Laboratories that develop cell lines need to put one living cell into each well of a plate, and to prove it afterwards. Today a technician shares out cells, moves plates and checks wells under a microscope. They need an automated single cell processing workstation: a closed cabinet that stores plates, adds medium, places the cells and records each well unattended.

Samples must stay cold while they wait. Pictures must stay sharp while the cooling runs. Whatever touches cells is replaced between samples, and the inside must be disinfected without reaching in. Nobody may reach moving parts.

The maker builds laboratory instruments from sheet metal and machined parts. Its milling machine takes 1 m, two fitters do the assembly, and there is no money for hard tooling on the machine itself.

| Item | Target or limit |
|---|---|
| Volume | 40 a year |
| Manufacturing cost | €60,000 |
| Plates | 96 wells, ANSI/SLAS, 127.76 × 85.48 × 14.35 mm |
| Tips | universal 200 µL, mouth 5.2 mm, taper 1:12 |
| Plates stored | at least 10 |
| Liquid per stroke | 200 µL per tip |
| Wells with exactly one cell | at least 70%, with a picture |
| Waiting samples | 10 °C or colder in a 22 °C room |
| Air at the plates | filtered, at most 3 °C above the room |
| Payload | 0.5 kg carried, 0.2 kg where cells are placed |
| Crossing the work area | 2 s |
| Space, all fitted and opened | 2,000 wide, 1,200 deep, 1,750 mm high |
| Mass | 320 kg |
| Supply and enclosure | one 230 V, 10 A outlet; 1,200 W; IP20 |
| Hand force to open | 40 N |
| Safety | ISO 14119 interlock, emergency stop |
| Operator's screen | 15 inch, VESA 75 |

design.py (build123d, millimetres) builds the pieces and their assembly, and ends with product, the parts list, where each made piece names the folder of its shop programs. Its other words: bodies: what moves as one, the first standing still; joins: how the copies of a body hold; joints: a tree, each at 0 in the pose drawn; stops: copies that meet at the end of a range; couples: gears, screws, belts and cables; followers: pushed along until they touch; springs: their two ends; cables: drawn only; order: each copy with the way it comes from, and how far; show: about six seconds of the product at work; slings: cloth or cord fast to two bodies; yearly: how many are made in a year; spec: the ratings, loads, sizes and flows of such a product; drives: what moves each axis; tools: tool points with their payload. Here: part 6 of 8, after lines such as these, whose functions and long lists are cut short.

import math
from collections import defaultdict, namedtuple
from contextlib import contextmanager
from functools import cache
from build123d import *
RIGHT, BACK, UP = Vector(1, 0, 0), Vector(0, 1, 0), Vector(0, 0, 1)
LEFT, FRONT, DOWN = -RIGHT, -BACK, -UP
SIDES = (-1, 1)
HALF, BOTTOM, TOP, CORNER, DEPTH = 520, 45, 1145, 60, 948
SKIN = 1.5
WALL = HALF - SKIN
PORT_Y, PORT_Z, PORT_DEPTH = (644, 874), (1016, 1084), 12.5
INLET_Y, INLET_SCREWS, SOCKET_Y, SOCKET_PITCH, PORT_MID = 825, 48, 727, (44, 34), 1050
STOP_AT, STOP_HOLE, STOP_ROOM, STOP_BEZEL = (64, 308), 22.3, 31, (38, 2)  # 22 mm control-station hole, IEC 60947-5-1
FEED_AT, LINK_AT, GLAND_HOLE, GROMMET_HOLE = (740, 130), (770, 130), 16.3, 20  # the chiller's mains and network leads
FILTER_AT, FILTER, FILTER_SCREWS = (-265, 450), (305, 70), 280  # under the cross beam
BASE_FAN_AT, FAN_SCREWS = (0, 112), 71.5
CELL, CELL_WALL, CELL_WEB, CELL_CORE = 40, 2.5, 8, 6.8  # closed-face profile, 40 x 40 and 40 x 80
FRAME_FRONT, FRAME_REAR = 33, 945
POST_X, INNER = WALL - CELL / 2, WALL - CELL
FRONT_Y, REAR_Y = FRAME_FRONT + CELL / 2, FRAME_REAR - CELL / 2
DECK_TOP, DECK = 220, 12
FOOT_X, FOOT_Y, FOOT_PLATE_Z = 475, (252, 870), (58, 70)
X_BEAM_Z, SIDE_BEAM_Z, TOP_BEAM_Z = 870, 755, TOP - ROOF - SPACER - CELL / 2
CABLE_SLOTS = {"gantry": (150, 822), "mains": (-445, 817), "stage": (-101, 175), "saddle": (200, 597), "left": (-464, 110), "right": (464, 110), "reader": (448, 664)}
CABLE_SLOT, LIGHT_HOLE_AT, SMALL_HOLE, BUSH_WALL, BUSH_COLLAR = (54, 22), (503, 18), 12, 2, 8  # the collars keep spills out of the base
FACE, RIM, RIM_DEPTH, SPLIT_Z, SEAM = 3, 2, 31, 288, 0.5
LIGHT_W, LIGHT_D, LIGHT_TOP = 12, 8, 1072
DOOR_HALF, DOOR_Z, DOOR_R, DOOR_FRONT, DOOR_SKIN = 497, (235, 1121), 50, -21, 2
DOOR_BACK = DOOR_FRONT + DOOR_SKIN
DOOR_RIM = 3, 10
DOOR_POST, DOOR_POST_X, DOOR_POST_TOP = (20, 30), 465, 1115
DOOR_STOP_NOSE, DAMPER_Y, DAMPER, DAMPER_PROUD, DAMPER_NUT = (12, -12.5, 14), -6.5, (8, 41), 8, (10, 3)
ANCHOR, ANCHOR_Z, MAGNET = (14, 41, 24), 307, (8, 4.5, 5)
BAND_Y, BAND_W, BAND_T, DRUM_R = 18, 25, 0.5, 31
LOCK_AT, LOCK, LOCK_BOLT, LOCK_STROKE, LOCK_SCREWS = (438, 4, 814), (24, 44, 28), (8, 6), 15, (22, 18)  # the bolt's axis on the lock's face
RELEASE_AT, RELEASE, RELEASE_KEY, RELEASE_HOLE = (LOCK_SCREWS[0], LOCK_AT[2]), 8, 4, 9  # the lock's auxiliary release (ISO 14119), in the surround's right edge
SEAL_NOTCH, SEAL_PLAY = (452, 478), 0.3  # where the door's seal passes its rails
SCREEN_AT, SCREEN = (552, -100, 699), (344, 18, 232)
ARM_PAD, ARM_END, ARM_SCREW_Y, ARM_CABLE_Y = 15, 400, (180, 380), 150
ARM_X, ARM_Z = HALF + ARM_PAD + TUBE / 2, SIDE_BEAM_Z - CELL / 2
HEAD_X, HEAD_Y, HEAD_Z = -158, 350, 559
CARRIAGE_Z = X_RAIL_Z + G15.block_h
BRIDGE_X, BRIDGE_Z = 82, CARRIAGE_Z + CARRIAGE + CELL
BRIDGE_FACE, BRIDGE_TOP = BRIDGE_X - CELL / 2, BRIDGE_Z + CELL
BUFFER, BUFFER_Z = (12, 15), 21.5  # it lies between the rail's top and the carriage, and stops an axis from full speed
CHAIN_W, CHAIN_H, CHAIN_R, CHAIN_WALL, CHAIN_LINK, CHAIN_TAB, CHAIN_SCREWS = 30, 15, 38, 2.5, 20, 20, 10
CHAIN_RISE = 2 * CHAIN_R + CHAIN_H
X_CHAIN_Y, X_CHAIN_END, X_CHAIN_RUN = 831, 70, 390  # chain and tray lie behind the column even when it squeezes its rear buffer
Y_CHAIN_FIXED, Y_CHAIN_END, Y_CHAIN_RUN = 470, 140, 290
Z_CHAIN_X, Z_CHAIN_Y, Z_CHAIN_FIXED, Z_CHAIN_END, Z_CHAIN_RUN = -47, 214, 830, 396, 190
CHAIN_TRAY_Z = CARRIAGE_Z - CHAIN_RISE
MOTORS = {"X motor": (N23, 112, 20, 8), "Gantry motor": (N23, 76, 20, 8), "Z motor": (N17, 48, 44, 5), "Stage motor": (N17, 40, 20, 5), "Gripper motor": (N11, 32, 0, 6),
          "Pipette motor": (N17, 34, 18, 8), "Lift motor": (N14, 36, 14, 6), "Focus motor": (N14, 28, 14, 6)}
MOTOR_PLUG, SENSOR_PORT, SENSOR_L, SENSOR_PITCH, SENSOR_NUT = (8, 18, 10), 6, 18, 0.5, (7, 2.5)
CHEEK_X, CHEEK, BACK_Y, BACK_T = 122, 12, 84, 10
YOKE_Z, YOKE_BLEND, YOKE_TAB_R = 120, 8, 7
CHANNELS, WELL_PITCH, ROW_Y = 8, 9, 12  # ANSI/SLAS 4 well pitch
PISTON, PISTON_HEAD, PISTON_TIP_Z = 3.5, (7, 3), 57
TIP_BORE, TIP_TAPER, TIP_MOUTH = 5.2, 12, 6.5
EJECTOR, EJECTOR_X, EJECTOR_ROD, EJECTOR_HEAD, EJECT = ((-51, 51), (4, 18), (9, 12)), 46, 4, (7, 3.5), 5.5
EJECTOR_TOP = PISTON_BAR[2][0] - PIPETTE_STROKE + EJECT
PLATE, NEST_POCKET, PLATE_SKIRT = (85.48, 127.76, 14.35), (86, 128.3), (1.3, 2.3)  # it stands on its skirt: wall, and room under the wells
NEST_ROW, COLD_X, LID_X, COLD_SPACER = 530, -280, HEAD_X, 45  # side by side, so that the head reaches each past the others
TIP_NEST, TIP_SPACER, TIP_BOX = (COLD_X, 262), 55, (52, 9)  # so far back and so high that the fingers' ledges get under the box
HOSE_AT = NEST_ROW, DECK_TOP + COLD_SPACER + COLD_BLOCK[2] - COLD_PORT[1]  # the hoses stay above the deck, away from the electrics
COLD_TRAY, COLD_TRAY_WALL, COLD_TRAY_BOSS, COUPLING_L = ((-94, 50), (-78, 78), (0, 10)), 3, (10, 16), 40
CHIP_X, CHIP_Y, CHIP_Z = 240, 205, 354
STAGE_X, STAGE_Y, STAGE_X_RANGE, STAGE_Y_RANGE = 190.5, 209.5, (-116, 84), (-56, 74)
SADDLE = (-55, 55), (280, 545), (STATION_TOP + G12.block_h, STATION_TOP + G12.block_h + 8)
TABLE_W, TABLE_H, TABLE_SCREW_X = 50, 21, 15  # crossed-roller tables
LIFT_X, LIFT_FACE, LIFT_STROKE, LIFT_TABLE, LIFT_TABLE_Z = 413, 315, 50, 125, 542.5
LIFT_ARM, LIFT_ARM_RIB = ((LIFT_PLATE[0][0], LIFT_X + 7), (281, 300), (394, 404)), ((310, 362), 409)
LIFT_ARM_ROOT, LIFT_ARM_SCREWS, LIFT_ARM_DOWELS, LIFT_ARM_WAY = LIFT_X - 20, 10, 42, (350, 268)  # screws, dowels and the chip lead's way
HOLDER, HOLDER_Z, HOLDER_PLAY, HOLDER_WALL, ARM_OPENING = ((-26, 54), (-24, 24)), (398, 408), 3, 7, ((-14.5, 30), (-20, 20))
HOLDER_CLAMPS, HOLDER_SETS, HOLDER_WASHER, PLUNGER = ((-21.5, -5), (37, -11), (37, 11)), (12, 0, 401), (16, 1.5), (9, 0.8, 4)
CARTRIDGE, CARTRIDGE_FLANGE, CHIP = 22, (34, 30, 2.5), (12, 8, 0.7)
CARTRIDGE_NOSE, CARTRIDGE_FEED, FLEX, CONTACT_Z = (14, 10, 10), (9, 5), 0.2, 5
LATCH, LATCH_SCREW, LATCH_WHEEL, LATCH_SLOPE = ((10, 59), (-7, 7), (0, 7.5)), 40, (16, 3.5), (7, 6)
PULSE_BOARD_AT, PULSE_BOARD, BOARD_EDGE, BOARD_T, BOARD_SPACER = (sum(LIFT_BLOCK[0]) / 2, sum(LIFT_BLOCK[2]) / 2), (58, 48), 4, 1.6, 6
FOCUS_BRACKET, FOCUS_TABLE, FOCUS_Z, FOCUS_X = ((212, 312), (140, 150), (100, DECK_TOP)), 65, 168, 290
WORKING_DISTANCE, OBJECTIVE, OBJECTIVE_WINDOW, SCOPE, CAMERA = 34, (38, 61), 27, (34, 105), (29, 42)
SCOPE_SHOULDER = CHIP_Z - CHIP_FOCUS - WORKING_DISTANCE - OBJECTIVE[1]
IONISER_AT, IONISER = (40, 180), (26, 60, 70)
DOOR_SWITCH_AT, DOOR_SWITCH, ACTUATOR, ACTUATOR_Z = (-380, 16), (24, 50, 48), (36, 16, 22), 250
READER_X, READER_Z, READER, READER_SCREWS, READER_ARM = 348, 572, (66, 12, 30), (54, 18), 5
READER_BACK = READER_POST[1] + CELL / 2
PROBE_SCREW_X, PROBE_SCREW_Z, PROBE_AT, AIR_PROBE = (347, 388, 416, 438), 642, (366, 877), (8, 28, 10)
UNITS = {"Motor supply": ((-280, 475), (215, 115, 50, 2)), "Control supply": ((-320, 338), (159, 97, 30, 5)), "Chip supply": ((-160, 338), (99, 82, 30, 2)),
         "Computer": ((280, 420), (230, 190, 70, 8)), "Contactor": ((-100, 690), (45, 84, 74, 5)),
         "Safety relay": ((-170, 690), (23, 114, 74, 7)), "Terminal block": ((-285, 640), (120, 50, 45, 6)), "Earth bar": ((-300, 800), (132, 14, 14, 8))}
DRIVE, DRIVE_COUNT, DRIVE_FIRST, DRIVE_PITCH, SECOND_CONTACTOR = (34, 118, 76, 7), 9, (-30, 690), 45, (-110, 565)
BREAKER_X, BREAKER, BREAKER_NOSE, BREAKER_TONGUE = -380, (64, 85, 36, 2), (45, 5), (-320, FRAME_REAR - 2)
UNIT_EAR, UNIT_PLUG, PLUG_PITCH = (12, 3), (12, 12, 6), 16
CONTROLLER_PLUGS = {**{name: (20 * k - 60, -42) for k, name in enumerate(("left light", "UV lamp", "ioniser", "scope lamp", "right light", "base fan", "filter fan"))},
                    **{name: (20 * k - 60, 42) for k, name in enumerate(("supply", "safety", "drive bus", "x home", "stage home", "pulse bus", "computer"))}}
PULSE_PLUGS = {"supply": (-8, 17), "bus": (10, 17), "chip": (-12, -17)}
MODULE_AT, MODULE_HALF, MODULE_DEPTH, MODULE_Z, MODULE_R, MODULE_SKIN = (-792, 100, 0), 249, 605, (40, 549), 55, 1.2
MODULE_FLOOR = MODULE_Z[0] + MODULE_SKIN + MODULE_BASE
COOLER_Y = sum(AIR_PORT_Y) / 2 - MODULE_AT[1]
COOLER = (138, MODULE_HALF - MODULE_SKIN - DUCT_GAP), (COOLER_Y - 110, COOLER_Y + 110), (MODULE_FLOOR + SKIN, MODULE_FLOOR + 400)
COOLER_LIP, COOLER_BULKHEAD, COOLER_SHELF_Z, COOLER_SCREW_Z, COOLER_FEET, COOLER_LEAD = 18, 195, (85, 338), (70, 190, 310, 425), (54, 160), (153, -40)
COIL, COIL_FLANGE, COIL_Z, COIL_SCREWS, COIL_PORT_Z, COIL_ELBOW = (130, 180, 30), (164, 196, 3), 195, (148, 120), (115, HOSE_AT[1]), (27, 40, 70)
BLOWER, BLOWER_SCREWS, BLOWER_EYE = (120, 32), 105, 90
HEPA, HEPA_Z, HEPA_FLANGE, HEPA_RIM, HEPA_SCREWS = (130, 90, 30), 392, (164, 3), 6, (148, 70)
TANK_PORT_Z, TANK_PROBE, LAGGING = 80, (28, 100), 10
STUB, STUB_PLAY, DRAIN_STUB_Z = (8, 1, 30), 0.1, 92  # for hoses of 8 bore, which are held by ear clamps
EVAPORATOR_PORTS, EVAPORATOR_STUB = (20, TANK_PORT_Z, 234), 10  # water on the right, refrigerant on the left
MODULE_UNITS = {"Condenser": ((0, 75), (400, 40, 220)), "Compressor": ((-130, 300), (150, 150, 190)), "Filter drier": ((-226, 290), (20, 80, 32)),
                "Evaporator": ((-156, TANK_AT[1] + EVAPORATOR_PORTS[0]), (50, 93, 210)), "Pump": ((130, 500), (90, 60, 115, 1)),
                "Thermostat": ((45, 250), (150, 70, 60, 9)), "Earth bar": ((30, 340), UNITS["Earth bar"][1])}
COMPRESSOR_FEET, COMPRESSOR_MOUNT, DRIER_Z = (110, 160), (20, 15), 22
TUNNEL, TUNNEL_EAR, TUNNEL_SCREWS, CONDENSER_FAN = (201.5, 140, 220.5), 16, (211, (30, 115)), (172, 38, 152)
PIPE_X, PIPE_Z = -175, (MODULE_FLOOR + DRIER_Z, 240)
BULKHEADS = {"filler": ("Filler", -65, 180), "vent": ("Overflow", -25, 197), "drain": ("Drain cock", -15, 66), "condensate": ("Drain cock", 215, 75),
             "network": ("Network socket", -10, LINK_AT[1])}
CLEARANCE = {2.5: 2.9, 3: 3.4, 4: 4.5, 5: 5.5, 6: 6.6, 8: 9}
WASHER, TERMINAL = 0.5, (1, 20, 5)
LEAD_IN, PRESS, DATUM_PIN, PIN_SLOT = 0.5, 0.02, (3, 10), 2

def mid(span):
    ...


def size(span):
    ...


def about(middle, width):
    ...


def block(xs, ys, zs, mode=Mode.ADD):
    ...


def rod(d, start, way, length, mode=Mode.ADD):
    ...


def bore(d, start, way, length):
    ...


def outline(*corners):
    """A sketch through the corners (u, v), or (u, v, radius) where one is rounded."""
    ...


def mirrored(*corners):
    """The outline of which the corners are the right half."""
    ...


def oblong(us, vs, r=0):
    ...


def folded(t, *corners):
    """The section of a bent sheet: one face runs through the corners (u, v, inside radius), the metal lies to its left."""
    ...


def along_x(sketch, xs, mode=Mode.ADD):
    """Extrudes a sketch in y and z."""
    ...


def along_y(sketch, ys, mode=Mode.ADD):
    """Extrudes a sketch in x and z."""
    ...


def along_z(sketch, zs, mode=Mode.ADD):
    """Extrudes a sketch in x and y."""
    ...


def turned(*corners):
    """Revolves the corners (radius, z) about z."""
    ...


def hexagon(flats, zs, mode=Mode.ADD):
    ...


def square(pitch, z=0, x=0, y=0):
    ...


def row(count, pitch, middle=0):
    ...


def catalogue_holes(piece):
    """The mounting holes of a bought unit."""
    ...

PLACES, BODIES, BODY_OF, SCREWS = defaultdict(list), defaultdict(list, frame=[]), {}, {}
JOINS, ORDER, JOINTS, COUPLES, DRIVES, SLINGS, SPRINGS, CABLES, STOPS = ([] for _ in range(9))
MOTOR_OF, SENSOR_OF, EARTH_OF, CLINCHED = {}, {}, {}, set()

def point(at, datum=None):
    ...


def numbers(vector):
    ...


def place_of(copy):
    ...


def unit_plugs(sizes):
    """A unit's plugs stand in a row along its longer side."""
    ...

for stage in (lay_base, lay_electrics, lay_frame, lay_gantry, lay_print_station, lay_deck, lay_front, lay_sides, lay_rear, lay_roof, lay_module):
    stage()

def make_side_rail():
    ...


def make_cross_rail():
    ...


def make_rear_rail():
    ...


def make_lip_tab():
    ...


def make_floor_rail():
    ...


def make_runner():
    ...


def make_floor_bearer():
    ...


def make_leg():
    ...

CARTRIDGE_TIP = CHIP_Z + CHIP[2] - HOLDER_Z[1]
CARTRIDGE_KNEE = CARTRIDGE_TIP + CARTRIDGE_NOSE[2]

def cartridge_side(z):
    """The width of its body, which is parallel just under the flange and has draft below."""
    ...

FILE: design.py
@cache
def make_chain(piece, run, offset):
    """An energy chain: run is the length of its two straights, offset how far its moving end lies toward the loop."""
    lower, axis = (run + offset) / 2, CHAIN_RISE / 2

    def band(thickness, ys, mode, start=0):
        r, t = CHAIN_R + thickness / 2, thickness
        along_y(folded(t, (start, axis - r), (lower + r, axis - r, r - t - 0.1), (lower + r, axis + r, r - t - 0.1), (offset + start, axis + r)), ys, mode)

    with BuildPart() as p:
        band(CHAIN_H, about(0, CHAIN_W), Mode.ADD)
        band(CHAIN_H - 2 * CHAIN_WALL, about(0, CHAIN_W - 2 * CHAIN_WALL), Mode.SUBTRACT)
        for start, z in ((0, 0), (offset, CHAIN_RISE - CHAIN_H)):
            with Locations(*[(start + CHAIN_LINK * (k + 0.5), 0, z + CHAIN_H / 2) for k in range(int((lower - start) // CHAIN_LINK))]):
                Box(CHAIN_LINK / 2, CHAIN_W - 2 * CHAIN_WALL, CHAIN_H, mode=Mode.SUBTRACT)
        with Locations(*[Pos(lower, 0, axis) * Rot(0, angle, 0) * Pos(CHAIN_R, 0, 0) for angle in row(6, 30)]):
            Box(CHAIN_H + 2, CHAIN_W - 2 * CHAIN_WALL, CHAIN_LINK / 2, mode=Mode.SUBTRACT)
        block((-CHAIN_TAB, 0), about(0, CHAIN_W), (0, CHAIN_WALL))
        block((offset - CHAIN_TAB, offset), about(0, CHAIN_W), (CHAIN_RISE - CHAIN_WALL, CHAIN_RISE))
        catalogue_holes(piece)
    return p.part


@cache
def make_buffer():
    r, length = BUFFER[0] / 2, BUFFER[1]
    with BuildPart() as p:
        turned((0, -6), (2, -6), (2, 0), (r, 0), (r, length - 1), (r - 1, length), (0, length))
    return p.part


@cache
def make_home_sensor():
    with BuildPart() as p:
        rod(5, (0, 0, 0), UP, SENSOR_L)
    return p.part


@cache
def make_thin_nut(d, flats, height):
    with BuildPart() as p:
        hexagon(flats, (0, height))
        bore(d, (0, 0, 0), UP, height)
    return p.part


@cache
def make_door_damper():
    """Its nose is the door's stop."""
    d, length = DAMPER
    with BuildPart() as p:
        turned((0, -length), (d / 2 - LEAD_IN, -length), (d / 2, LEAD_IN - length), (d / 2, -LEAD_IN), (d / 2 - LEAD_IN, 0), (0, 0))
    return p.part


@cache
def make_block_probe():
    with BuildPart() as p:
        hexagon(10, (0, 5))
        turned((0, -8), (3, -8), (3, 0), (2.5, 0), (2.5, 20), (0, 20))
    return p.part


@cache
def make_air_probe():
    d, body, tip = AIR_PROBE
    with BuildPart() as p:
        turned((0, -8), (3, -8), (3, 0), (d / 2, 0), (d / 2, body, 1), (d / 4, body), (d / 4, body + tip, 1), (0, body + tip))
        hexagon(10, (0, 3))
    return p.part


@cache
def make_tank_probe():
    with BuildPart() as p:
        hexagon(10, (0, 5))
        turned((0, -TANK_PROBE[1]), (2, -TANK_PROBE[1], 1), (2, -8), (3, -8), (3, 0), (2.5, 0), (2.5, 20), (0, 20))
    return p.part


@cache
def make_piston():
    length, r = YOKE_Z - PISTON_TIP_Z, PISTON / 2
    with BuildPart() as p:
        turned((0, 0), (r - LEAD_IN, 0), (r, 2 * LEAD_IN), (r, length - PISTON_HEAD[1]), (PISTON_HEAD[0] / 2, length - PISTON_HEAD[1]), (PISTON_HEAD[0] / 2, length), (0, length))
    return p.part


@cache
def make_ejector_rod():
    length, r = EJECTOR_TOP - EJECTOR[2][1], EJECTOR_ROD / 2
    with BuildPart() as p:
        turned((0, -3), (1.5, -3), (1.5, 0), (r, 0), (r, length - EJECTOR_HEAD[1]), (EJECTOR_HEAD[0] / 2, length - EJECTOR_HEAD[1]), (EJECTOR_HEAD[0] / 2, length), (0, length))
        hexagon(2.5, (length - 2, length), Mode.SUBTRACT)
    return p.part


@cache
def make_piston_seal():
    with BuildPart() as p:
        Torus((PISTON + 1) / 2, 0.5)
    return p.part

@cache
def make_table_base(piece, length):
    with BuildPart() as p:
        block(about(0, TABLE_W), about(0, length), (0, 9))
        along_y(mirrored((11, 9), (11, 9.6), (13, 11.6), (11, 13.6), (11, 14)), about(0, length))
        catalogue_holes(piece)
    return p.part


@cache
def make_table(piece, length):
    with BuildPart() as p:
        block(about(0, TABLE_W), about(0, length), (9.2, TABLE_H))
        along_y(mirrored((11.05, 9), (11.05, 9.6), (13.05, 11.6), (11.05, 13.6), (11.05, 14.1)), about(0, length), Mode.SUBTRACT)
        catalogue_holes(piece)
    return p.part


@cache
def make_microscope_tube():
    side, focus = about(0, SCOPE[0]), FOCUS_Z - SCOPE_SHOULDER
    with BuildPart() as p:
        along_z(oblong(side, side, 3), (-SCOPE[1], 0))
        block(about(0, 54), (side[0] - 7, side[0]), about(focus, 60))
        rod(16, (0, 0, focus), LEFT, 45)  # coaxial lamp
        bore(26, (0, 0, 0), DOWN, 6)
        bore(20, (0, 0, 0), DOWN, SCOPE[1])
        rod(25.4, (0, 0, -SCOPE[1]), DOWN, 4)  # C-mount
        bore(20, (0, 0, -SCOPE[1]), DOWN, 4)
        catalogue_holes("Microscope tube")
    return p.part


@cache
def make_objective():
    r, h = OBJECTIVE[0] / 2, OBJECTIVE[1]
    with BuildPart() as p:
        turned((0, -5), (13, -5), (13, 0), (r, 0), (r, h - 10), (OBJECTIVE_WINDOW / 2, h), (0, h))  # a flush, sealed window sheds drips
    return p.part


@cache
def make_camera():
    side = about(0, CAMERA[0])
    with BuildPart() as p:
        along_z(oblong(side, side, 2), (-CAMERA[1], 0))
        bore(25.4, (0, 0, 0), DOWN, 6)
    return p.part


@cache
def make_print_chip():
    """The silicon chip under the cartridge, on the flexible circuit that runs up its wall to the contacts."""
    pads = -size(HOLDER_Z) - CONTACT_Z
    wall = [(cartridge_side(z) / 2, z) for z in (pads + 4, CARTRIDGE_KNEE)]
    with BuildPart() as p:
        block(about(0, CHIP[0]), about(0, CHIP[1]), (CARTRIDGE_TIP - CHIP[2], CARTRIDGE_TIP))
        along_y(folded(FLEX, *wall, (CARTRIDGE_NOSE[0] / 2, CARTRIDGE_TIP), (CHIP[0] / 2, CARTRIDGE_TIP)), about(0, CHIP[1] - 1))
        along_y(folded(FLEX, *[(cartridge_side(z) / 2, z) for z in (pads + 4, pads - 4)]), about(0, 14))
    return p.part


@cache
def make_contact_block():
    with BuildPart() as p:
        block((CARTRIDGE / 2 + 2, 26), (-16, 16), (-10, 0))
        for y in row(7, 2):
            rod(1.2, (cartridge_side(-size(HOLDER_Z) - CONTACT_Z) / 2 + FLEX + 0.01, y, -CONTACT_Z), RIGHT, 3)
        catalogue_holes("Contact block")
    return p.part


@cache
def make_ball_plunger():
    with BuildPart() as p:
        turned((0, -PLUNGER[1]), (0.7, 0.15 - PLUNGER[1]), (1.2, 0), (2, 0), (2, PLUNGER[0]), (0, PLUNGER[0]))
        hexagon(2, (PLUNGER[0] - 2, PLUNGER[0]), Mode.SUBTRACT)
    return p.part


@cache
def make_thumb_screw():
    with BuildPart() as p:
        turned((0, -12), (2, -12), (2, 0), (LATCH_WHEEL[0] / 2, 0), (LATCH_WHEEL[0] / 2, LATCH_WHEEL[1], 0.5), (0, LATCH_WHEEL[1]))
    return p.part


@cache
def make_spacer(piece, length):
    with BuildPart() as p:
        hexagon(8, (0, length))
        rod(4, (0, 0, 0), DOWN, 8)
        catalogue_holes(piece)
    return p.part


@cache
def make_rubber_mount(piece, sizes, d):
    with BuildPart() as p:
        rod(sizes[0], (0, 0, 0), UP, sizes[1])
        rod(d, (0, 0, 0), DOWN, 6)
        catalogue_holes(piece)
    return p.part


@cache
def make_hose_nipple():
    """The nipple with the hose's socket latched on it."""
    with BuildPart() as p:
        hexagon(11, (0, 5))
        rod(8, (0, 0, -8), UP, COUPLING_L + 8)
        rod(16, (0, 0, 10), UP, 20)
        bore(5, (0, 0, -8), UP, COUPLING_L + 8)
    return p.part


def well_grid():
    return [(x, y, 0) for x in row(8, WELL_PITCH) for y in row(12, WELL_PITCH)]


@cache
def make_microplate():
    with BuildPart() as p:
        along_z(oblong(about(0, PLATE[0]), about(0, PLATE[1]), 3), (0, 2.5))
        w, length = PLATE[0] / 2 - 1, PLATE[1] / 2 - 1
        along_z(outline((-w, -length, 2), (w, -length, 2), (w, length - 6), (w - 6, length), (-w, length, 2)), (2.5, PLATE[2]))
        along_z(oblong(*[about(0, side - 2 * PLATE_SKIRT[0]) for side in PLATE[:2]], 2), (0, PLATE_SKIRT[1]), Mode.SUBTRACT)
        with Locations(Pos(0, 0, PLATE[2])), Locations(*well_grid()):
            Cylinder(3.3, 11, align=(Align.CENTER, Align.CENTER, Align.MAX), mode=Mode.SUBTRACT)
    return p.part


@cache
def make_tip_box():
    with BuildPart() as p:
        along_z(oblong(about(0, PLATE[0]), about(0, PLATE[1]), 3), (0, TIP_BOX[0]))
        with Locations(Pos(0, 0, TIP_BOX[0])), Locations(*well_grid()):
            Cylinder(3.6, TIP_BOX[1], align=(Align.CENTER, Align.CENTER, Align.MIN))
            Cone((TIP_BORE - TIP_BOX[1] / TIP_TAPER) / 2, TIP_BORE / 2, TIP_BOX[1], align=(Align.CENTER, Align.CENTER, Align.MIN), mode=Mode.SUBTRACT)
    return p.part


@cache
def make_unit(piece, sizes, vented=False, toggle=False):
    """A boxed unit on two ears, with a row of keyed plugs on top."""
    w, d, h = sizes[:3]
    with BuildPart() as p:
        along_z(oblong(about(0, w), about(0, d), 2), (0, h))
        block(about(0, min(w - 4, 30)), about(0, d + 2 * UNIT_EAR[0]), (0, UNIT_EAR[1]))
        if vented:
            with Locations(*[(s * w / 2, y, 0.65 * h) for s in SIDES for y in row(max(2, int(d // 24)), 12)]):
                Box(3, 4, 0.4 * h, mode=Mode.SUBTRACT)
        if toggle:
            nose = w / 2 + BREAKER_NOSE[1]
            block((w / 2, nose), about(0, BREAKER_NOSE[0]), (0, h))
            block((nose, nose + 6), (-10, -4), (2, h - 2))
            rod(6, (nose, 12, h / 2), RIGHT, 1.5)
        a, b = UNIT_PLUG[0] / 2, UNIT_PLUG[1] / 2
        for x, y in unit_plugs(sizes):
            along_z(Pos(x, y) * outline((-a, -b), (a, -b), (a, b - 3), (a - 3, b), (-a, b)), (h, h + UNIT_PLUG[2]))
        catalogue_holes(piece)
    return p.part


@cache
def make_evaporator():
    """A pack of brazed plates in its foam shell, on a foot bracket."""
    (w, d, h), (off, *levels) = MODULE_UNITS["Evaporator"][1], EVAPORATOR_PORTS
    with BuildPart() as p:
        along_x(oblong(about(0, d), (0, h), 18), about(0, w))
        block(about(0, 30), about(0, d + 2 * UNIT_EAR[0]), (0, UNIT_EAR[1]))
        for z in levels:
            rod(STUB[0], (w / 2, -off, z - MODULE_FLOOR), RIGHT, EVAPORATOR_STUB)
            rod(STUB[0], (-w / 2, off, z - MODULE_FLOOR), LEFT, EVAPORATOR_STUB)
        catalogue_holes("Evaporator")
    return p.part


@cache
def make_cooling_coil():
    """Datum: the back of its flange, z into the finned block. The flange is the shroud for the blower, and two elbows take the hoses."""
    (w, h, depth), (flange_w, flange_h, t), (out, start, end) = COIL, COIL_FLANGE, COIL_ELBOW
    with BuildPart() as p:
        along_z(oblong(about(0, flange_w), about(0, flange_h), 3), (-t, 0))
        along_z(oblong(about(0, w), about(0, h), 2), (0, depth))
        with Locations(*[(x, 0, depth / 2 + 5) for x in row(14, 8)]):
            Box(4, h - 24, depth - 10, mode=Mode.SUBTRACT)
        bore(BLOWER_EYE, (0, 0, -t), UP, t + 10)
        for z in COIL_PORT_Z:
            rod(STUB[0] + 2, (start, z - COIL_Z, -t), DOWN, out + STUB[0] / 2 + 1)
            rod(STUB[0], (start, z - COIL_Z, -t - out), RIGHT, end - start)
        catalogue_holes("Cooling coil")
    return p.part


@cache
def make_blower():
    """Datum: its closed back. It draws through its eye and blows upward."""
    side, depth = BLOWER
    with BuildPart() as p:
        along_z(oblong(about(0, side), about(0, side), 6), (0, depth))
        bore(BLOWER_EYE, (0, 0, 3), UP, depth - 3)
        block((-20, 44), (0, side / 2), (3, depth - 3), Mode.SUBTRACT)
        rod(44, (0, 0, 3), UP, depth - 8)  # motor and wheel
        catalogue_holes("Blower")
    return p.part


@cache
def make_filter_cassette():
    """Datum: the gel seal on the back of its flange."""
    (w, h, depth), (flange_w, t) = HEPA, HEPA_FLANGE
    with BuildPart() as p:
        along_z(oblong(about(0, flange_w), about(0, h), 3), (-t, 0))
        along_z(oblong(about(0, w), about(0, h), 3), (-depth, -t))
        with Locations(*[(x, 0, z) for x in row(15, 8) for z in (-depth, 0)]):  # pleats
            Box(4, h - 2 * HEPA_RIM, 16, mode=Mode.SUBTRACT)
        catalogue_holes("Filter cassette")
    return p.part


@cache
def make_compressor():
    w, d, h = MODULE_UNITS["Compressor"][1]
    with BuildPart() as p:
        revolve(Plane.XZ * outline((0, 0), (w / 2, 0, 20), (w / 2, h, 45), (0, h)), Axis.Z)
        along_z(oblong(*[about(0, side + 24) for side in COMPRESSOR_FEET], 12), (0, UNIT_EAR[1]))
        catalogue_holes("Compressor")
    return p.part


@cache
def make_filter_drier():
    w, d, _ = MODULE_UNITS["Filter drier"][1]
    with BuildPart() as p:
        rod(w - 1, (0, -d / 2, DRIER_Z), BACK, d)
        block(about(0, 12), about(0, 20), (0, DRIER_Z))  # its clip
        block(about(0, w - 4), about(0, d + 2 * UNIT_EAR[0]), (0, UNIT_EAR[1]))
        catalogue_holes("Filter drier")
    return p.part


@cache
def make_condenser():
    w, d, h = MODULE_UNITS["Condenser"][1]
    with BuildPart() as p:
        block(about(0, w), about(0, d), (0, h))
        block(about(0, 30), about(0, d + 2 * UNIT_EAR[0]), (0, UNIT_EAR[1]))
        with Locations(*[(0, 0, z) for z in row(9, 14, h / 2)]):
            Box(w - 30, d, 8, mode=Mode.SUBTRACT)  # air ways between the fins
        catalogue_holes("Condenser")
    return p.part


@cache
def make_fan(piece, side, depth):
    with BuildPart() as p:
        along_z(oblong(about(0, side), about(0, side), side / 16), (0, depth))
        bore(0.92 * side, (0, 0, 0), UP, depth)
        rod(0.4 * side, (0, 0, 1), UP, depth - 2)
        with Locations(*[Rot(0, 0, 72 * k) * Pos(0.33 * side, 0, depth / 2) * Rot(35, 0, 0) for k in range(5)]):
            Box(0.3 * side, min(0.22 * side, depth), 1.5)
        catalogue_holes(piece)
    return p.part


@cache
def make_fan_filter():
    side = about(0, FILTER[0])
    with BuildPart() as p:
        block(side, side, (0, FILTER[1]))
        with Locations(*[(x, 0, FILTER[1]) for x in row(13, 20)]):
            Box(10, FILTER[0] - 40, 8, mode=Mode.SUBTRACT)
        catalogue_holes("Fan filter")
    return p.part


@cache
def make_uv_lamp():
    with BuildPart() as p:
        block(about(0, 480), about(0, 28), (-UNIT_EAR[1], 0))
        for s in SIDES:
            block(about(s * 215, 14), about(0, 24), (-28, 0))
        rod(16, (-215, 0, -17), RIGHT, 430)
        catalogue_holes("UV lamp")
    return p.part


@cache
def make_barcode_reader():
    with BuildPart() as p:
        length, depth, height = READER
        block(about(0, length), (-UNIT_EAR[1], 0), about(0, height))
        along_y(oblong(about(0, length - 2 * UNIT_EAR[0]), about(0, height), 3), (-depth, 0))
        block(about(0, 20), (-depth, 1 - depth), about(0, 12), Mode.SUBTRACT)
        catalogue_holes("Barcode reader")
    return p.part


@cache
def make_foot():
    with BuildPart() as p:
        turned((0, 0), (34, 0), (35, 11), (38, 12), (38, 23), (34, 26), (6, 26), (6, 88), (0, 88))
        hexagon(20, (26, 34))
    return p.part


@cache
def make_module_foot():
    with BuildPart() as p:
        turned((0, 0), (24.5, 0), (24.5, 10), (22, 12), (4, 12), (4, 58), (0, 58))
        hexagon(17, (24, 32))
    return p.part


@cache
def make_light_bar():
    with BuildPart() as p:
        block(about(0, 10), (0, 6), about(0, LIGHT_TOP - SPLIT_Z - 8))
    return p.part


@cache
def make_weld_stud():
    with BuildPart() as p:
        turned((0, 0), (3.75, 0), (3.75, 0.8), (3, 0.8), (3, 13.5), (2.5, 14), (0, 14))
    return p.part


@cache
def make_door_magnet():
    with BuildPart() as p:
        along_y(oblong(about(0, ACTUATOR[0]), about(0, ACTUATOR[2]), 3), (0, ACTUATOR[1]))
    return p.part


def seal_ring(ys):
    """Pile strip on the edge of the door's rim; it brushes the cabinet's face, and closes the gap to light and draught."""
    along_y(oblong(about(0, 2 * DOOR_HALF), DOOR_Z, DOOR_R), ys)
    along_y(oblong(about(0, 2 * (DOOR_HALF - DOOR_RIM[0])), about(mid(DOOR_Z), size(DOOR_Z) - 2 * DOOR_RIM[0]), DOOR_R - DOOR_RIM[0]), ys, Mode.SUBTRACT)


SEAL_Y, SILL_Z = (DOOR_BACK + DOOR_RIM[1], 0), (DOOR_Z[0], DOOR_Z[0] + DOOR_R)


@cache
def make_door_seal():
    with BuildPart() as p:
        seal_ring(SEAL_Y)
        block(about(0, 2 * SEAL_NOTCH[1]), SEAL_Y, SILL_Z, Mode.SUBTRACT)
    return p.part


@cache
def make_sill_seal():
    with BuildPart() as p:
        seal_ring(SEAL_Y)
        block(about(0, 2 * SEAL_NOTCH[0]), SEAL_Y, SILL_Z, Mode.INTERSECT)
    return p.part


@cache
def make_seal_pad():
    """It stays on the lower panel, and fills the notch by which the seal passes a rail."""
    ys = about(0, size(SEAL_Y))
    with BuildPart() as p:
        seal_ring(ys)
        block(about(mid(SEAL_NOTCH), size(SEAL_NOTCH) - 2 * SEAL_PLAY), ys, SILL_Z, Mode.INTERSECT)
    return p.part


@cache
def make_door_lock():
    post, end, y = DOOR_POST_X - DOOR_POST[0] / 2 - LOCK_AT[0], HALF - RIM - SEAM - LOCK_AT[0], RELEASE_AT[0] - LOCK_AT[1]
    with BuildPart() as p:
        along_y(oblong((post - LOCK[0], post), about(0, LOCK[2]), 1), (0, LOCK[1]))
        rod(RELEASE, (post, y, 0), RIGHT, end - post)
        block((end - 6, end), about(y, RELEASE_KEY), about(0, RELEASE_KEY), Mode.SUBTRACT)
        bore(LOCK_BOLT[0] + 0.1, (0, 0, 0), BACK, LOCK[1] - 6)
        catalogue_holes("Door lock")
    return p.part


@cache
def make_lock_bolt():
    with BuildPart() as p:
        rod(LOCK_BOLT[0], (0, -LOCK_BOLT[1], 0), BACK, LOCK[1] - 1)
        chamfer(p.faces().sort_by(Axis.Y)[0].edges(), 1)
    return p.part


@cache
def make_pot_magnet():
    d, height, stud = MAGNET
    with BuildPart() as p:
        turned((0, -stud), (1.5, -stud), (1.5, 0), (d / 2, 0), (d / 2, height), (0, height))
    return p.part


@cache
def make_spring_drum():
    with BuildPart() as p:
        near, far = about(BAND_Y + 26 - FRAME_FRONT, BAND_W + 2)
        turned((CLEARANCE[5] / 2, 0), (6, 0), (6, near), (DRUM_R, near), (DRUM_R, far), (8, far), (8, 26), (CLEARANCE[5] / 2, 26))
    return p.part


@cache
def make_spring_band():
    with BuildPart() as p:
        block((0, BAND_T), about(0, BAND_W), (-8, X_BEAM_Z + CELL / 2 - ANCHOR_Z))
        catalogue_holes("Spring band")
    return p.part


@cache
def make_mains_inlet():
    with BuildPart() as p:
        along_z(mirrored((8, -30, 4), (39, -18, 4), (39, 18, 4), (8, 30, 4)), (0, 3))
        along_z(oblong(about(0, 67), about(0, 33), 2), (-40, 0))
        along_z(outline((-32, -12), (-14, -12), (-10, -7), (-10, 7), (-14, 12), (-32, 12)), (-14, 3), Mode.SUBTRACT)  # IEC 60320 C14
        block((12, 26), (-11, 11), (3, 6))
        catalogue_holes("Mains inlet")
    return p.part


@cache
def make_socket_block():
    with BuildPart() as p:
        block(about(0, 70), about(0, 54), (-26, -0.0))
        for x, y, _ in square(1):
            xs, high = about(x * SOCKET_PITCH[0], 17.4), 11.4 if x < 0 else 15.4
            along_z(oblong(xs, about(y * SOCKET_PITCH[1], high), 1), (0, SKIN + 1))
            block(about(mid(xs), 13), about(y * SOCKET_PITCH[1], high - 5), (-10, SKIN + 1), Mode.SUBTRACT)
        catalogue_holes("Socket block")
    return p.part


@cache
def make_stop_button():
    with BuildPart() as p:
        revolve(Plane.XZ * outline((0, -38), (11, -38), (11, STOP_BEZEL[1]), (14.5, STOP_BEZEL[1]), (14.5, 9), (18, 26, 4), (17, 32, 3), (0, 33)), Axis.Z)
    return p.part


@cache
def make_screen():
    with BuildPart() as p:
        along_z(oblong(about(0, SCREEN[0]), about(0, SCREEN[2]), 5), (0, SCREEN[1]))
        fillet(p.faces().sort_by(Axis.Z)[-1].edges(), 2)
        catalogue_holes("Screen")
    return p.part


# ======== Cables, hoses and pipes ========

BLACK_LEAD, GREY_LEAD, MOTOR_LEAD, EARTH_LEAD, HOSE = "black rubber", "grey plastic", "#e07818 plastic", "#9cc020 plastic", "white plastic"
MAINS_D, POWER_D, MOTOR_D, DATA_D, CONTROL_D, EARTH_D, SENSOR_D, HOSE_D, PIPE_D = 8, 6, 5.5, 5, 4, 3, 2.5, 12, 6
LOW, LEVELS, LANE = 152, (166, 184, 190, 196, 202), 8  # heights at which the harness runs under the deck, and its pitch
ON_PLATE = 177, 184, 189  # the plate's own leads stay under the rear rails, at 193


def cable(d, finish, *way):
    """way: the corners, each on the body last named. They are rounded to three diameters, or to the radius that follows z."""
    corners, body, through = [], "frame", []
    for item in way:
        if isinstance(item, str):
            body = item
        else:
            corners.append((body, Vector(*tuple(item)[:3]), [*tuple(item), 3 * d + 0.2][3]))
    legs = [(b[1] - a[1]).normalized() for a, b in zip(corners, corners[1:])]
    for (body, at, r), before, after in zip(corners, legs[:1] + legs, legs + legs[-1:]):
        back = r * math.tan(math.radians(before.get_angle(after)) / 2)
        for place, heading in (at - before * back, before), (at + after * back, after):
            if not through or (place - Vector(through[-1][1])).length > 0.2:
                through.append([body, numbers(place), numbers(heading)])
    CABLES.append({"d": d, "finish": finish, "through": through})


def into_motor(axis, run, sensor=False):
    """The last two corners of a motor's cable, or of the lead of its home switch, which shares the plug."""
    frame, length, tail, _ = MOTORS[MOTOR_OF[axis].rpartition("-")[0]]
    return [point((frame.side / 2 + MOTOR_PLUG[0] + out, SENSOR_PORT * sensor, MOTOR_PLUG[0] - length - tail), place_of(MOTOR_OF[axis])) for out in (run, 0)]


def from_sensor(name, run=10):
    return [point((0, 0, SENSOR_L + out), place_of(SENSOR_OF[name])) for out in (0, run)]


def plug(piece, k, copy=1):
    if piece == "Controller board":
        return point((*CONTROLLER_PLUGS[k], BOARD_T), PLACES[piece][0])
    sizes = {"Stepper drive": DRIVE, "Door switch": (*DOOR_SWITCH, 1), "Breaker": BREAKER}.get(piece) or {**UNITS, **MODULE_UNITS}[piece][1]
    return point((*unit_plugs(sizes)[k], sizes[2] + UNIT_PLUG[2]), PLACES[piece][copy - 1])


def drive_plug(axis):
    return plug("Stepper drive", 4, [drive["joint"] for drive in DRIVES].index(axis) + 1)


def over(at, z):
    return Vector(*tuple(at)[:2], z)


def onto(start, end, d):
    """From start on its level, along x and then y where there is room for the bends, and down onto a plug."""
    x, y, z = start
    elbow = [(end.X, y, z)] * (min(abs(end.X - x), abs(end.Y - y)) > 6 * d + 1)
    return [start, *elbow, over(end, z), end]


def jumper(d, finish, start, end, level):
    cable(d, finish, start, *onto(over(start, level), end, d))


def from_lug(host):
    return [point((0, -TERMINAL[1] - out, TERMINAL[2] / 2), place_of(EARTH_OF[host])) for out in (0, 12)]


def earth_lead(host, end, level):
    """From a piece's ring terminal, by way of a level, to a way of an earth bar."""
    start, turn = from_lug(host)
    cable(EARTH_D, EARTH_LEAD, start, *[turn] * (abs(turn.Z - start.Z) < 1), *onto(over(turn, level), end, EARTH_D))


def slot(name, lane, z):
    return CABLE_SLOTS[name][0], CABLE_SLOTS[name][1] + lane * LANE, z


def under_rail(x, level=LOW):
    """Under the cross rail that parts the front of the base from the electrics, and up to a level behind it."""
    return [(x, FOOT_Y[0] - 40, LOW), (x, FOOT_Y[0] + 44, LOW)] + [(x, FOOT_Y[0] + 110, level)] * (level != LOW)


def wire_base():
    controller, terminal = (lambda name: plug("Controller board", name)), (lambda k: plug("Terminal block", k))
    x = CABLE_SLOTS["mains"][0]
    loop = [(x, INLET_Y, 112), (x, INLET_Y + 55, 112), (x, INLET_Y + 55, LEVELS[0])]  # a drip loop, beside the plate
    cable(MAINS_D, BLACK_LEAD, (PORT_DEPTH + 40 - WALL, INLET_Y, PORT_MID), (x + 4, INLET_Y, PORT_MID), *loop, over(plug("Breaker", 1), LEVELS[0]), plug("Breaker", 1))
    start, turn = from_lug("Roof-1")
    cable(EARTH_D, EARTH_LEAD, start, turn, over(turn, PORT_MID + 10), (PORT_DEPTH + 40 - WALL, turn.Y, PORT_MID + 10))
    jumper(MAINS_D, BLACK_LEAD, plug("Breaker", 0), terminal(1), ON_PLATE[1])
    jumper(EARTH_D, EARTH_LEAD, terminal(5), plug("Earth bar", 3), LOW + 8)
    for k, host, level in (0, "Side rail-1", 130), (1, "Left cover-1", LOW), (2, "Deck-1", LOW), (4, "Rear cover-1", LOW), (5, "Floor-1", 130), (6, "Right cover-1", LOW), (7, "Electrical plate-1", 130):
        earth_lead(host, plug("Earth bar", k), level)
    for k, (supply, inlet) in enumerate((("Motor supply", 0), ("Control supply", 4), ("Chip supply", 0))):
        jumper(POWER_D, BLACK_LEAD, plug(supply, inlet), terminal(k + 2), LEVELS[0] + 7 * k)
    for start, end in (plug("Motor supply", 1), plug("Contactor", 0, 2)), (plug("Contactor", 1, 2), plug("Contactor", 0)), (plug("Contactor", 1), plug("Stepper drive", 1)):
        jumper(POWER_D, BLACK_LEAD, start, end, ON_PLATE[1])
    for start, end in (plug("Chip supply", 1), plug("Contactor", 3, 2)), (plug("Contactor", 4, 2), plug("Contactor", 3)), (plug("Control supply", 3), plug("Stepper drive", 6)):
        jumper(CONTROL_D, BLACK_LEAD, start, end, ON_PLATE[2])
    jumper(CONTROL_D, GREY_LEAD, controller("drive bus"), plug("Stepper drive", 2), ON_PLATE[2])
    for k in range(1, DRIVE_COUNT):
        for d, finish, port in (POWER_D, BLACK_LEAD, 1 - k % 2), (CONTROL_D, GREY_LEAD, 2 + k % 2), (CONTROL_D, BLACK_LEAD, 6 - k % 2):
            jumper(d, finish, plug("Stepper drive", port, k), plug("Stepper drive", port, k + 1), ON_PLATE[d == POWER_D])
    for k, load in enumerate((plug("Safety relay", 0), plug("Computer", 0), controller("supply"))):
        jumper(POWER_D if k == 1 else CONTROL_D, BLACK_LEAD, plug("Control supply", k), load, ON_PLATE[2 - k])
    for start, end in (controller("safety"), plug("Safety relay", 1)), (plug("Safety relay", 2), plug("Contactor", 2, 2)), (plug("Safety relay", 6), plug("Contactor", 2)), (controller("computer"), plug("Computer", 1)):
        jumper(CONTROL_D, GREY_LEAD, start, end, ON_PLATE[0])

    sockets = PORT_DEPTH + SKIN + 26 - WALL, SOCKET_Y, PORT_MID
    cable(DATA_D, GREY_LEAD, sockets, (x, SOCKET_Y, PORT_MID), slot("mains", -2, PORT_MID), *onto(slot("mains", -2, LEVELS[3]), plug("Computer", 3), DATA_D))
    cable(MOTOR_D, MOTOR_LEAD, *into_motor("x", 24)[::-1], *onto(slot("mains", -0.7, LEVELS[2]), drive_plug("x"), MOTOR_D))
    side = FILTER_AT[0] - FILTER[0] / 2, FRAME_REAR - FILTER[1] / 2, FILTER_AT[1] - 120
    cable(CONTROL_D, BLACK_LEAD, side, (x, *side[1:]), slot("mains", 2, side[2]), *onto(slot("mains", 2, LEVELS[3]), controller("filter fan"), CONTROL_D))
    side = BASE_FAN_AT[0] + 40, FRAME_REAR - 12, BASE_FAN_AT[1] + 20
    cable(SENSOR_D, BLACK_LEAD, side, (side[0] + 20, *side[1:]), (side[0] + 20, 790, side[2]), (side[0] + 20, 790, LEVELS[4]), over(controller("base fan"), LEVELS[4]), controller("base fan"))

def wire_front():
    controller, post, lie = (lambda name: plug("Controller board", name)), 4 - INNER, DECK_TOP + 25
    # Left: down the inside of the front post
    tail, turn = from_sensor("x", -post + from_sensor("x")[0].X)
    fall = post, FRONT_Y + CELL / 2 + 4
    cable(SENSOR_D, GREY_LEAD, tail, turn, (*fall, tail.Z), (*fall, lie + 12), slot("left", 2, lie + 12), slot("left", 2, LOW), (-60, 190, LOW), over(controller("x home"), LOW), controller("x home"))
    holder = -222, FRONT_Y, X_BEAM_Z - CELL - 17
    cable(CONTROL_D, BLACK_LEAD, holder, (post, *holder[1:]), (post, FRONT_Y, lie), slot("left", 1, lie), *onto(slot("left", 1, LOW), controller("UV lamp"), CONTROL_D))
    button, x = (38 - HALF, *STOP_AT), CABLE_SLOTS["left"][0]
    cable(CONTROL_D, GREY_LEAD, button, (x, *STOP_AT), slot("left", 0, STOP_AT[1]), slot("left", 0, LOW), *under_rail(-440, LEVELS[3]), (-440, 620, LEVELS[3]), *onto((-250, 620, LEVELS[3]), plug("Safety relay", 3), CONTROL_D))
    switch = plug("Door switch", 0)
    cable(CONTROL_D, GREY_LEAD, switch, over(switch, switch.Z + 14), slot("left", -1, switch.Z + 14), slot("left", -1, LOW), *under_rail(-432, LEVELS[4]), (-432, 612, LEVELS[4]), *onto((-250, 612, LEVELS[4]), plug("Safety relay", 4), CONTROL_D))
    for s, name in zip(SIDES, ("left light", "right light")):
        bar, hole = (s * (HALF - RIM - 5), LIGHT_D + 3), (s * LIGHT_HOLE_AT[0], LIGHT_HOLE_AT[1])
        cable(SENSOR_D, BLACK_LEAD, (*bar, SPLIT_Z + 4), (*bar, SPLIT_Z - 10), (*hole, lie), (*hole, LOW), (s * 412, hole[1], LOW), *onto((s * 412, FOOT_Y[0] + 34, LOW), controller(name), SENSOR_D))

    # Right: door lock, screen, cartridge lift, barcode reader and air probe
    lock, hole = Vector(LOCK_AT) + Vector(0, LOCK[1] - 6, -LOCK[2] / 2), Vector(slot("right", -1.5, lie + 6)) + LEFT * 6
    cable(CONTROL_D, GREY_LEAD, lock, lock + DOWN * 25, (-post, lock.Y, lock.Z - 25), (-post, lock.Y, hole.Z), hole, over(hole, LOW),
          *under_rail(396, LEVELS[2]), *onto((396, 612, LEVELS[2]), plug("Safety relay", 5), CONTROL_D))
    back = ARM_X, SCREEN_AT[1] + SCREEN[1], ARM_Z
    x = CABLE_SLOTS["right"][0]
    cable(DATA_D, BLACK_LEAD, back, (ARM_X, ARM_CABLE_Y, ARM_Z), (x - 2, ARM_CABLE_Y, ARM_Z), (x, ARM_CABLE_Y, ARM_Z - 60), slot("right", 2, ARM_Z - 160), slot("right", 2, LOW), *under_rail(420, LEVELS[1]), over(plug("Computer", 4), LEVELS[1]), plug("Computer", 4))
    turn, end = into_motor("lift", x - into_motor("lift", 0)[0].X)
    cable(MOTOR_D, MOTOR_LEAD, end, turn, over(turn, 690), slot("right", 0, 690), slot("right", 0, LOW), *under_rail(428, LEVELS[3]), *onto((428, 600, LEVELS[3]), drive_plug("lift"), MOTOR_D))
    tail, turn = from_sensor("lift")
    port = into_motor("lift", 20, True)
    cable(SENSOR_D, GREY_LEAD, tail, turn, over(turn, 660), (port[0].X, turn.Y, 680), over(port[0], 680), *port)
    for k, (name, end) in enumerate((("supply", plug("Contactor", 4)), ("bus", controller("pulse bus")))):
        start = point((*PULSE_PLUGS[name], BOARD_T), PLACES["Pulse board"][0])
        y, z = LIFT_FACE - 90 - k * LANE, 660 - k * LANE
        cable(CONTROL_D, BLACK_LEAD, "lift", start, (start.X, y, start.Z), (start.X, y, z), "frame", (start.X, 160, z), slot("right", -1 - k, z), slot("right", -1 - k, LOW),
              *under_rail(436 + k * LANE, LEVELS[4]), *onto((436 + k * LANE, 560 - k * LANE, LEVELS[4]), end, CONTROL_D))
    start, (x, y), z = point((*PULSE_PLUGS["chip"], BOARD_T), PLACES["Pulse board"][0]), LIFT_ARM_WAY, LIFT_ARM[2][0] - 8
    cable(SENSOR_D, BLACK_LEAD, "lift", start, (start.X, y, start.Z), (x, y, start.Z), (x, y, z), (CHIP_X + 70, CHIP_Y, z + 5), (CHIP_X + 26, CHIP_Y, z + 5))
    x, behind = CABLE_SLOTS["reader"][0], READER_BACK + 20
    cable(CONTROL_D, BLACK_LEAD, (READER_X, READER_BACK, READER_Z), (READER_X, behind, READER_Z), (x, behind, READER_Z), slot("reader", 0, READER_Z), slot("reader", 0, LEVELS[2]),
          *onto((x, 500, LEVELS[2]), plug("Computer", 5), CONTROL_D))
    z = READER_Z - 12
    cable(SENSOR_D, GREY_LEAD, point((0, 0, -8), PLACES["Air probe"][0]), (*PROBE_AT, z), (x, PROBE_AT[1], z), slot("reader", 1, z), slot("reader", 1, LEVELS[1]),
          *onto((x, 510, LEVELS[1]), plug("Computer", 6), SENSOR_D))


def wire_station():
    controller = lambda name: plug("Controller board", name)
    turn, end = into_motor("stage x", 46)
    cable(MOTOR_D, MOTOR_LEAD, end, turn, over(turn, LOW), *under_rail(-80, LEVELS[3])[1:], *onto((-80, 590, LEVELS[3]), drive_plug("stage x"), MOTOR_D))
    tail, turn = from_sensor("stage x", 24)
    cable(SENSOR_D, GREY_LEAD, tail, turn, (turn.X, slot("right", 1, 0)[1], tail.Z), slot("right", 1, tail.Z), slot("right", 1, LOW), (404, 190, LOW), *onto((404, FOOT_Y[0] + 50, LOW), controller("stage home"), SENSOR_D))
    turn, end = into_motor("stage y", 120)
    lie = DECK_TOP + 20
    cable(MOTOR_D, MOTOR_LEAD, "saddle", end, turn, "frame", over(turn, lie), slot("saddle", 0, lie), slot("saddle", 0, LEVELS[2]), over(drive_plug("stage y"), LEVELS[2]), drive_plug("stage y"))
    tail, turn = from_sensor("stage y", 8)
    port, edge = into_motor("stage y", 14, True), STAGE_X + SADDLE[0][1] + 3
    cable(SENSOR_D, GREY_LEAD, "saddle", tail, turn, (edge, turn.Y, tail.Z), (edge, port[1].Y, port[1].Z), port[1])
    turn, end = into_motor("focus", 30)
    cable(MOTOR_D, MOTOR_LEAD, end, turn, over(turn, LOW - 8), (turn.X, FOOT_Y[0] + 38, LOW - 8), (turn.X, FOOT_Y[0] + 42, LEVELS[3]), (turn.X, 580, LEVELS[3]), over(drive_plug("focus"), LEVELS[3]), drive_plug("focus"))
    tail, turn = from_sensor("focus")
    port = into_motor("focus", 14, True)
    cable(SENSOR_D, GREY_LEAD, tail, turn, (port[0].X, turn.Y, turn.Z), (port[0].X, turn.Y, port[0].Z), *port)
    under = SCOPE_SHOULDER - SCOPE[1] - CAMERA[1]
    cable(DATA_D, GREY_LEAD, "optics", (CHIP_X, CHIP_Y, under), (CHIP_X, CHIP_Y, under - 30), "frame", (140, CHIP_Y, under - 30), (140, CHIP_Y, LOW), *under_rail(140, LEVELS[2])[1:], over(plug("Computer", 2), LEVELS[2]), plug("Computer", 2))
    cable(SENSOR_D, BLACK_LEAD, "optics", (CHIP_X - 45, CHIP_Y, FOCUS_Z), (CHIP_X - 70, CHIP_Y, FOCUS_Z), "frame", *onto((100, CHIP_Y, LOW), controller("scope lamp"), SENSOR_D))
    side = IONISER_AT[0] - IONISER[0] / 2, slot("stage", -1, 0)[1], DECK_TOP + 15
    cable(SENSOR_D, BLACK_LEAD, side, slot("stage", -1, side[2]), *onto(slot("stage", -1, LOW), controller("ioniser"), SENSOR_D))


def wire_gantry():
    bridge, column, head = Vector(HEAD_X, 0, 0), Vector(HEAD_X, HEAD_Y, 0), Vector(HEAD_X, HEAD_Y, HEAD_Z)
    bend, lift = CHAIN_R, CHAIN_H / 2
    x_loop = X_CHAIN_END - (X_CHAIN_RUN - HEAD_X) / 2 - bend
    y_loop = (Y_CHAIN_FIXED - Y_CHAIN_RUN + HEAD_Y + Y_CHAIN_END) / 2 - bend
    z_loop = (Z_CHAIN_FIXED - Z_CHAIN_RUN + HEAD_Z + Z_CHAIN_END) / 2 - bend
    beside, top = into_motor("y", 0)[0].X, BRIDGE_TOP + CHAIN_RISE - lift
    for k, axis in enumerate(("pipette", "grip", "z", "y")):
        y, lower, upper = X_CHAIN_Y + 6 * k - 9.5, CHAIN_TRAY_Z + lift, CARRIAGE_Z - lift
        rise = CABLE_SLOTS["gantry"][0], y
        way = [*onto((*rise, LEVELS[2]), drive_plug(axis), MOTOR_D)[::-1], (*rise, lower), (x_loop, y, lower, bend), "bridge", (x_loop, y, upper, bend), (beside, y, upper)]
        x, level = bridge.X + BRIDGE_X + 7 * k - 7, BRIDGE_TOP + lift
        if axis == "y":
            way += [(beside, y, upper + 40), *into_motor("y", into_motor("y", 0)[0].Z - upper - 40)]
        else:
            way += [(beside, y, level), (x, y, level), (x, y_loop, level, bend), "column", (x, y_loop, top, bend)]
        if axis == "z":
            turn, end = into_motor("z", 24)
            way += [(x, turn.Y, top), turn, end]
        if axis in ("pipette", "grip"):
            y, x_down, down, up = column.Y + Z_CHAIN_Y - 14 + 13 * k, column.X + Z_CHAIN_X + 4 - 8 * k, column.Y + Z_CHAIN_Y - lift, column.Y + Z_CHAIN_Y - CHAIN_RISE + lift
            arch = head.Z + Z_CHAIN_END + 44 - LANE * k
            way += [(x, y, top), (x_down, y, top), (x_down, down, Z_CHAIN_FIXED + 60), (x_down, down, z_loop, bend), "head", (x_down, up, z_loop, bend), (x_down, up, arch)]
            turn, end = into_motor(axis, 30)
            way += [over(turn, arch), turn, end] if axis == "pipette" else [(x_down, head.Y + 70, arch), (x_down, head.Y + 70, turn.Z), turn, end]
        cable(MOTOR_D, MOTOR_LEAD, *way)

    tail, turn = from_sensor("y", 9)
    port, x, y, z = into_motor("y", 16, True), bridge.X + BRIDGE_X + CELL / 2 + 3, X_CHAIN_Y - 30, BRIDGE_Z - CELL - 3
    cable(SENSOR_D, GREY_LEAD, "bridge", tail, turn, over(turn, z), (x, turn.Y, z), (x, turn.Y, BRIDGE_Z), (x, y, BRIDGE_Z), (port[0].X, y, BRIDGE_Z), over(port[0], BRIDGE_Z), *port)
    tail, turn = from_sensor("z", 9)
    port = into_motor("z", 12, True)
    cable(SENSOR_D, GREY_LEAD, "column", tail, turn, (turn.X, port[0].Y, turn.Z), (port[0].X, port[0].Y, turn.Z), *port)
    behind, window = head.Y + BACK_Y + BACK_T + 10, head + Vector(62, 0, 96)
    port = into_motor("grip", 18, True)
    cable(SENSOR_D, GREY_LEAD, "head", *from_sensor("grip", 8), (window.X, behind, window.Z), (window.X, port[0].Y, window.Z), (port[0].X + 30, port[0].Y, port[0].Z), *port)
    tail, turn = from_sensor("plate", 12)
    cable(SENSOR_D, GREY_LEAD, "head", tail, turn, over(turn, turn.Z + 17), (head.X - 26, turn.Y, turn.Z + 17), (head.X - 26, turn.Y, port[0].Z), *port)
    tail, turn = from_sensor("pipette")
    port = into_motor("pipette", 12, True)
    cable(SENSOR_D, GREY_LEAD, "head", tail, turn, over(turn, port[0].Z), (port[0].X, head.Y + 70, port[0].Z), *port)


def plumb_module():
    def unit(piece, side, y=0, z=0):
        """A point on a side wall of a unit of the module."""
        (x_mid, y_mid), sizes = MODULE_UNITS[piece]
        return Vector(MODULE_AT) + Vector(x_mid + side.X * sizes[0] / 2 + y * abs(side.Y), y_mid + side.Y * sizes[1] / 2 + y * abs(side.X), z)

    def rear(name, out):
        """A point on the axis of a fitting in the rear panel."""
        return Vector(MODULE_AT) + Vector(BULKHEADS[name][1], MODULE_DEPTH + out, BULKHEADS[name][2])

    # Two leads from the cabinet plug into the module's rear
    start, inlet, level = plug("Terminal block", 0), PLACES["Mains inlet"][1], MODULE_FLOOR + 260
    socket = point((-21, 0, -14), inlet)
    cable(MAINS_D, BLACK_LEAD, start, over(start, LEVELS[0] + 4), (-462, start.Y, LEVELS[0] - 6), (-462, *FEED_AT), (socket.X, *FEED_AT), socket)
    start, socket = plug("Computer", 7), rear("network", 15)
    cable(DATA_D, GREY_LEAD, start, over(start, LEVELS[4]), (start.X, LINK_AT[0], LEVELS[4]), (-380, LINK_AT[0], LEVELS[4]), (-420, LINK_AT[0], LOW - 8), (-470, *LINK_AT), (socket.X, *LINK_AT), socket)
    for d, finish, start, k, z in (MAINS_D, BLACK_LEAD, point((0, 0, -40), inlet), 3, 190), (DATA_D, GREY_LEAD, rear("network", -8), 7, 175):
        cable(d, finish, start, start + FRONT * 28, *onto(over(start + FRONT * 28, z + (d == DATA_D) * 30), plug("Thermostat", k), d))
    fan = Vector(MODULE_AT) + Vector(60, TUNNEL[1] + 20, MODULE_FLOOR + (TUNNEL[2] + CONDENSER_FAN[0]) / 2)
    blower, roof = point((COOLER_LEAD[1], BLOWER[0] / 2, 3), PLACES["Blower"][0]), Vector(MODULE_AT) + Vector(COOLER_LEAD[0], COOLER_Y + COOLER_LEAD[1], COOLER[2][1] + 28)
    end = plug("Thermostat", 4)
    cable(POWER_D, BLACK_LEAD, blower, blower + UP * 25, over(roof, blower.Z + 70), *onto(roof, end, POWER_D))
    loads = unit("Compressor", UP, 0, MODULE_FLOOR + COMPRESSOR_MOUNT[1] + 190), fan, plug("Pump", 0)
    for k, load, z in zip((0, 5, 2), loads, (level, level + LANE, level + 2 * LANE)):
        jumper(POWER_D, BLACK_LEAD, load, plug("Thermostat", k), z)
    jumper(SENSOR_D, GREY_LEAD, point((0, 0, 20), PLACES["Tank probe"][0]), plug("Thermostat", 1), level - LANE)
    start, end = point((0, 0, 20), PLACES["Block probe"][0]), plug("Thermostat", 8)  # between the hoses, through their bushes
    cable(SENSOR_D, GREY_LEAD, start, (COLD_X - 110, start.Y, start.Z), (COLD_X - 130, NEST_ROW + 30, start.Z + 14), (COLD_X - 170, NEST_ROW, start.Z + 14),
          (COLD_X - 200, *HOSE_AT), (end.X, *HOSE_AT), over(end, HOSE_AT[1]), end)
    jumper(EARTH_D, EARTH_LEAD, plug("Thermostat", 6), plug("Earth bar", 6, 2), MODULE_FLOOR + 85)
    for k, host, z in (0, "Module base-1", 90), (2, "Module cleat-2", 500), (4, "Module cleat-4", 500), (7, "Module hood-1", 160):
        earth_lead(host, plug("Earth bar", k, 2), z)
    # Refrigerant: compressor, condenser, filter drier, capillary tube (0.8 bore, 2.3 m, coiled), plate evaporator. Both pipes of the compressor have a loop
    start, end = unit("Compressor", FRONT, 0, 170), unit("Condenser", BACK, PIPE_X, PIPE_Z[1])
    turn = start + FRONT * 30
    cable(PIPE_D, "copper", start, turn, over(turn, level), (end.X, turn.Y, level), (end.X, turn.Y, end.Z), end)
    start, end = unit("Condenser", BACK, PIPE_X, PIPE_Z[0]), unit("Filter drier", FRONT, 0, PIPE_Z[0])
    cable(PIPE_D, "copper", start, start + BACK * 80, (end.X, start.Y + 80, end.Z), end)
    (off, *levels), stubs = EVAPORATOR_PORTS, [point((0, 0, STUB[2]), stub) for stub in PLACES["Tank stub"] + PLACES["Drain stub"]]
    liquid, vapour, warm, cold = (unit("Evaporator", side, -side.X * off, z) + side * EVAPORATOR_STUB for side in (LEFT, RIGHT) for z in levels)
    start, end = unit("Filter drier", BACK, 0, PIPE_Z[0]), liquid
    coil = [(*(start + Vector(0.7 * k, y, z)), 59) for k, (y, z) in enumerate(6 * [(190, 0), (190, 120), (70, 120), (70, 0)])]
    cable(2, "copper", start, *coil, (coil[-1][0], end.Y, end.Z), end)
    end, turn = unit("Compressor", BACK, 0, 170), vapour + LEFT * 24
    y = end.Y + 30
    cable(PIPE_D, "copper", vapour, turn, (turn.X, y, turn.Z), (end.X, y, turn.Z), (end.X, y, end.Z), end)
    # Coolant: tank, evaporator, cold block, cooling coil, pump, tank. The pump draws, so that a hose which comes off in the cabinet takes in air and doesn't spill
    back, feed = (point((0, 0, COUPLING_L), nipple) for nipple in PLACES["Hose nipple"])
    lower, upper = (point((COIL_ELBOW[2], z - COIL_Z, -COIL_FLANGE[2] - COIL_ELBOW[0]), PLACES["Cooling coil"][0]) for z in COIL_PORT_Z)
    cable(HOSE_D, HOSE, stubs[0], warm)
    cable(HOSE_D, HOSE, cold, cold + RIGHT * 60, (cold.X + 160, feed.Y, feed.Z), feed)
    cable(HOSE_D, HOSE, back, (upper.X, back.Y, back.Z), upper)
    cable(HOSE_D, HOSE, lower, (lower.X, unit("Pump", FRONT).Y, lower.Z))
    cable(HOSE_D, HOSE, (unit("Pump", LEFT).X, stubs[1].Y, stubs[1].Z), stubs[1])
    # The tank is filled, vented and drained from the rear; the air cooler's pan drains there too, into a bottle
    for name, stub in zip(("filler", "vent", "drain", "condensate"), stubs[2:]):
        cable(HOSE_D, HOSE, stub, rear(name, -8))


for stage in (wire_base, wire_front, wire_station, wire_gantry, plumb_module):
    stage()

if __name__ == "__main__":
    assembly = Compound(children=[
        *[at * make_side_rail() for at in PLACES["Side rail"]],  # Side rail
        *[at * make_cross_rail() for at in PLACES["Cross rail"]],  # Cross rail
        *[at * make_rear_rail() for at in PLACES["Rear rail"]],  # Rear rail
        *[at * make_lip_tab() for at in PLACES["Lip tab"]],  # Lip tab
        *[at * make_floor_rail() for at in PLACES["Floor rail"]],  # Floor rail
        *[at * make_runner() for at in PLACES["Runner"]],  # Runner
        *[at * make_floor_bearer() for at in PLACES["Floor bearer"]],  # Floor bearer
        *[at * make_leg() for at in PLACES["Leg"]],  # Leg
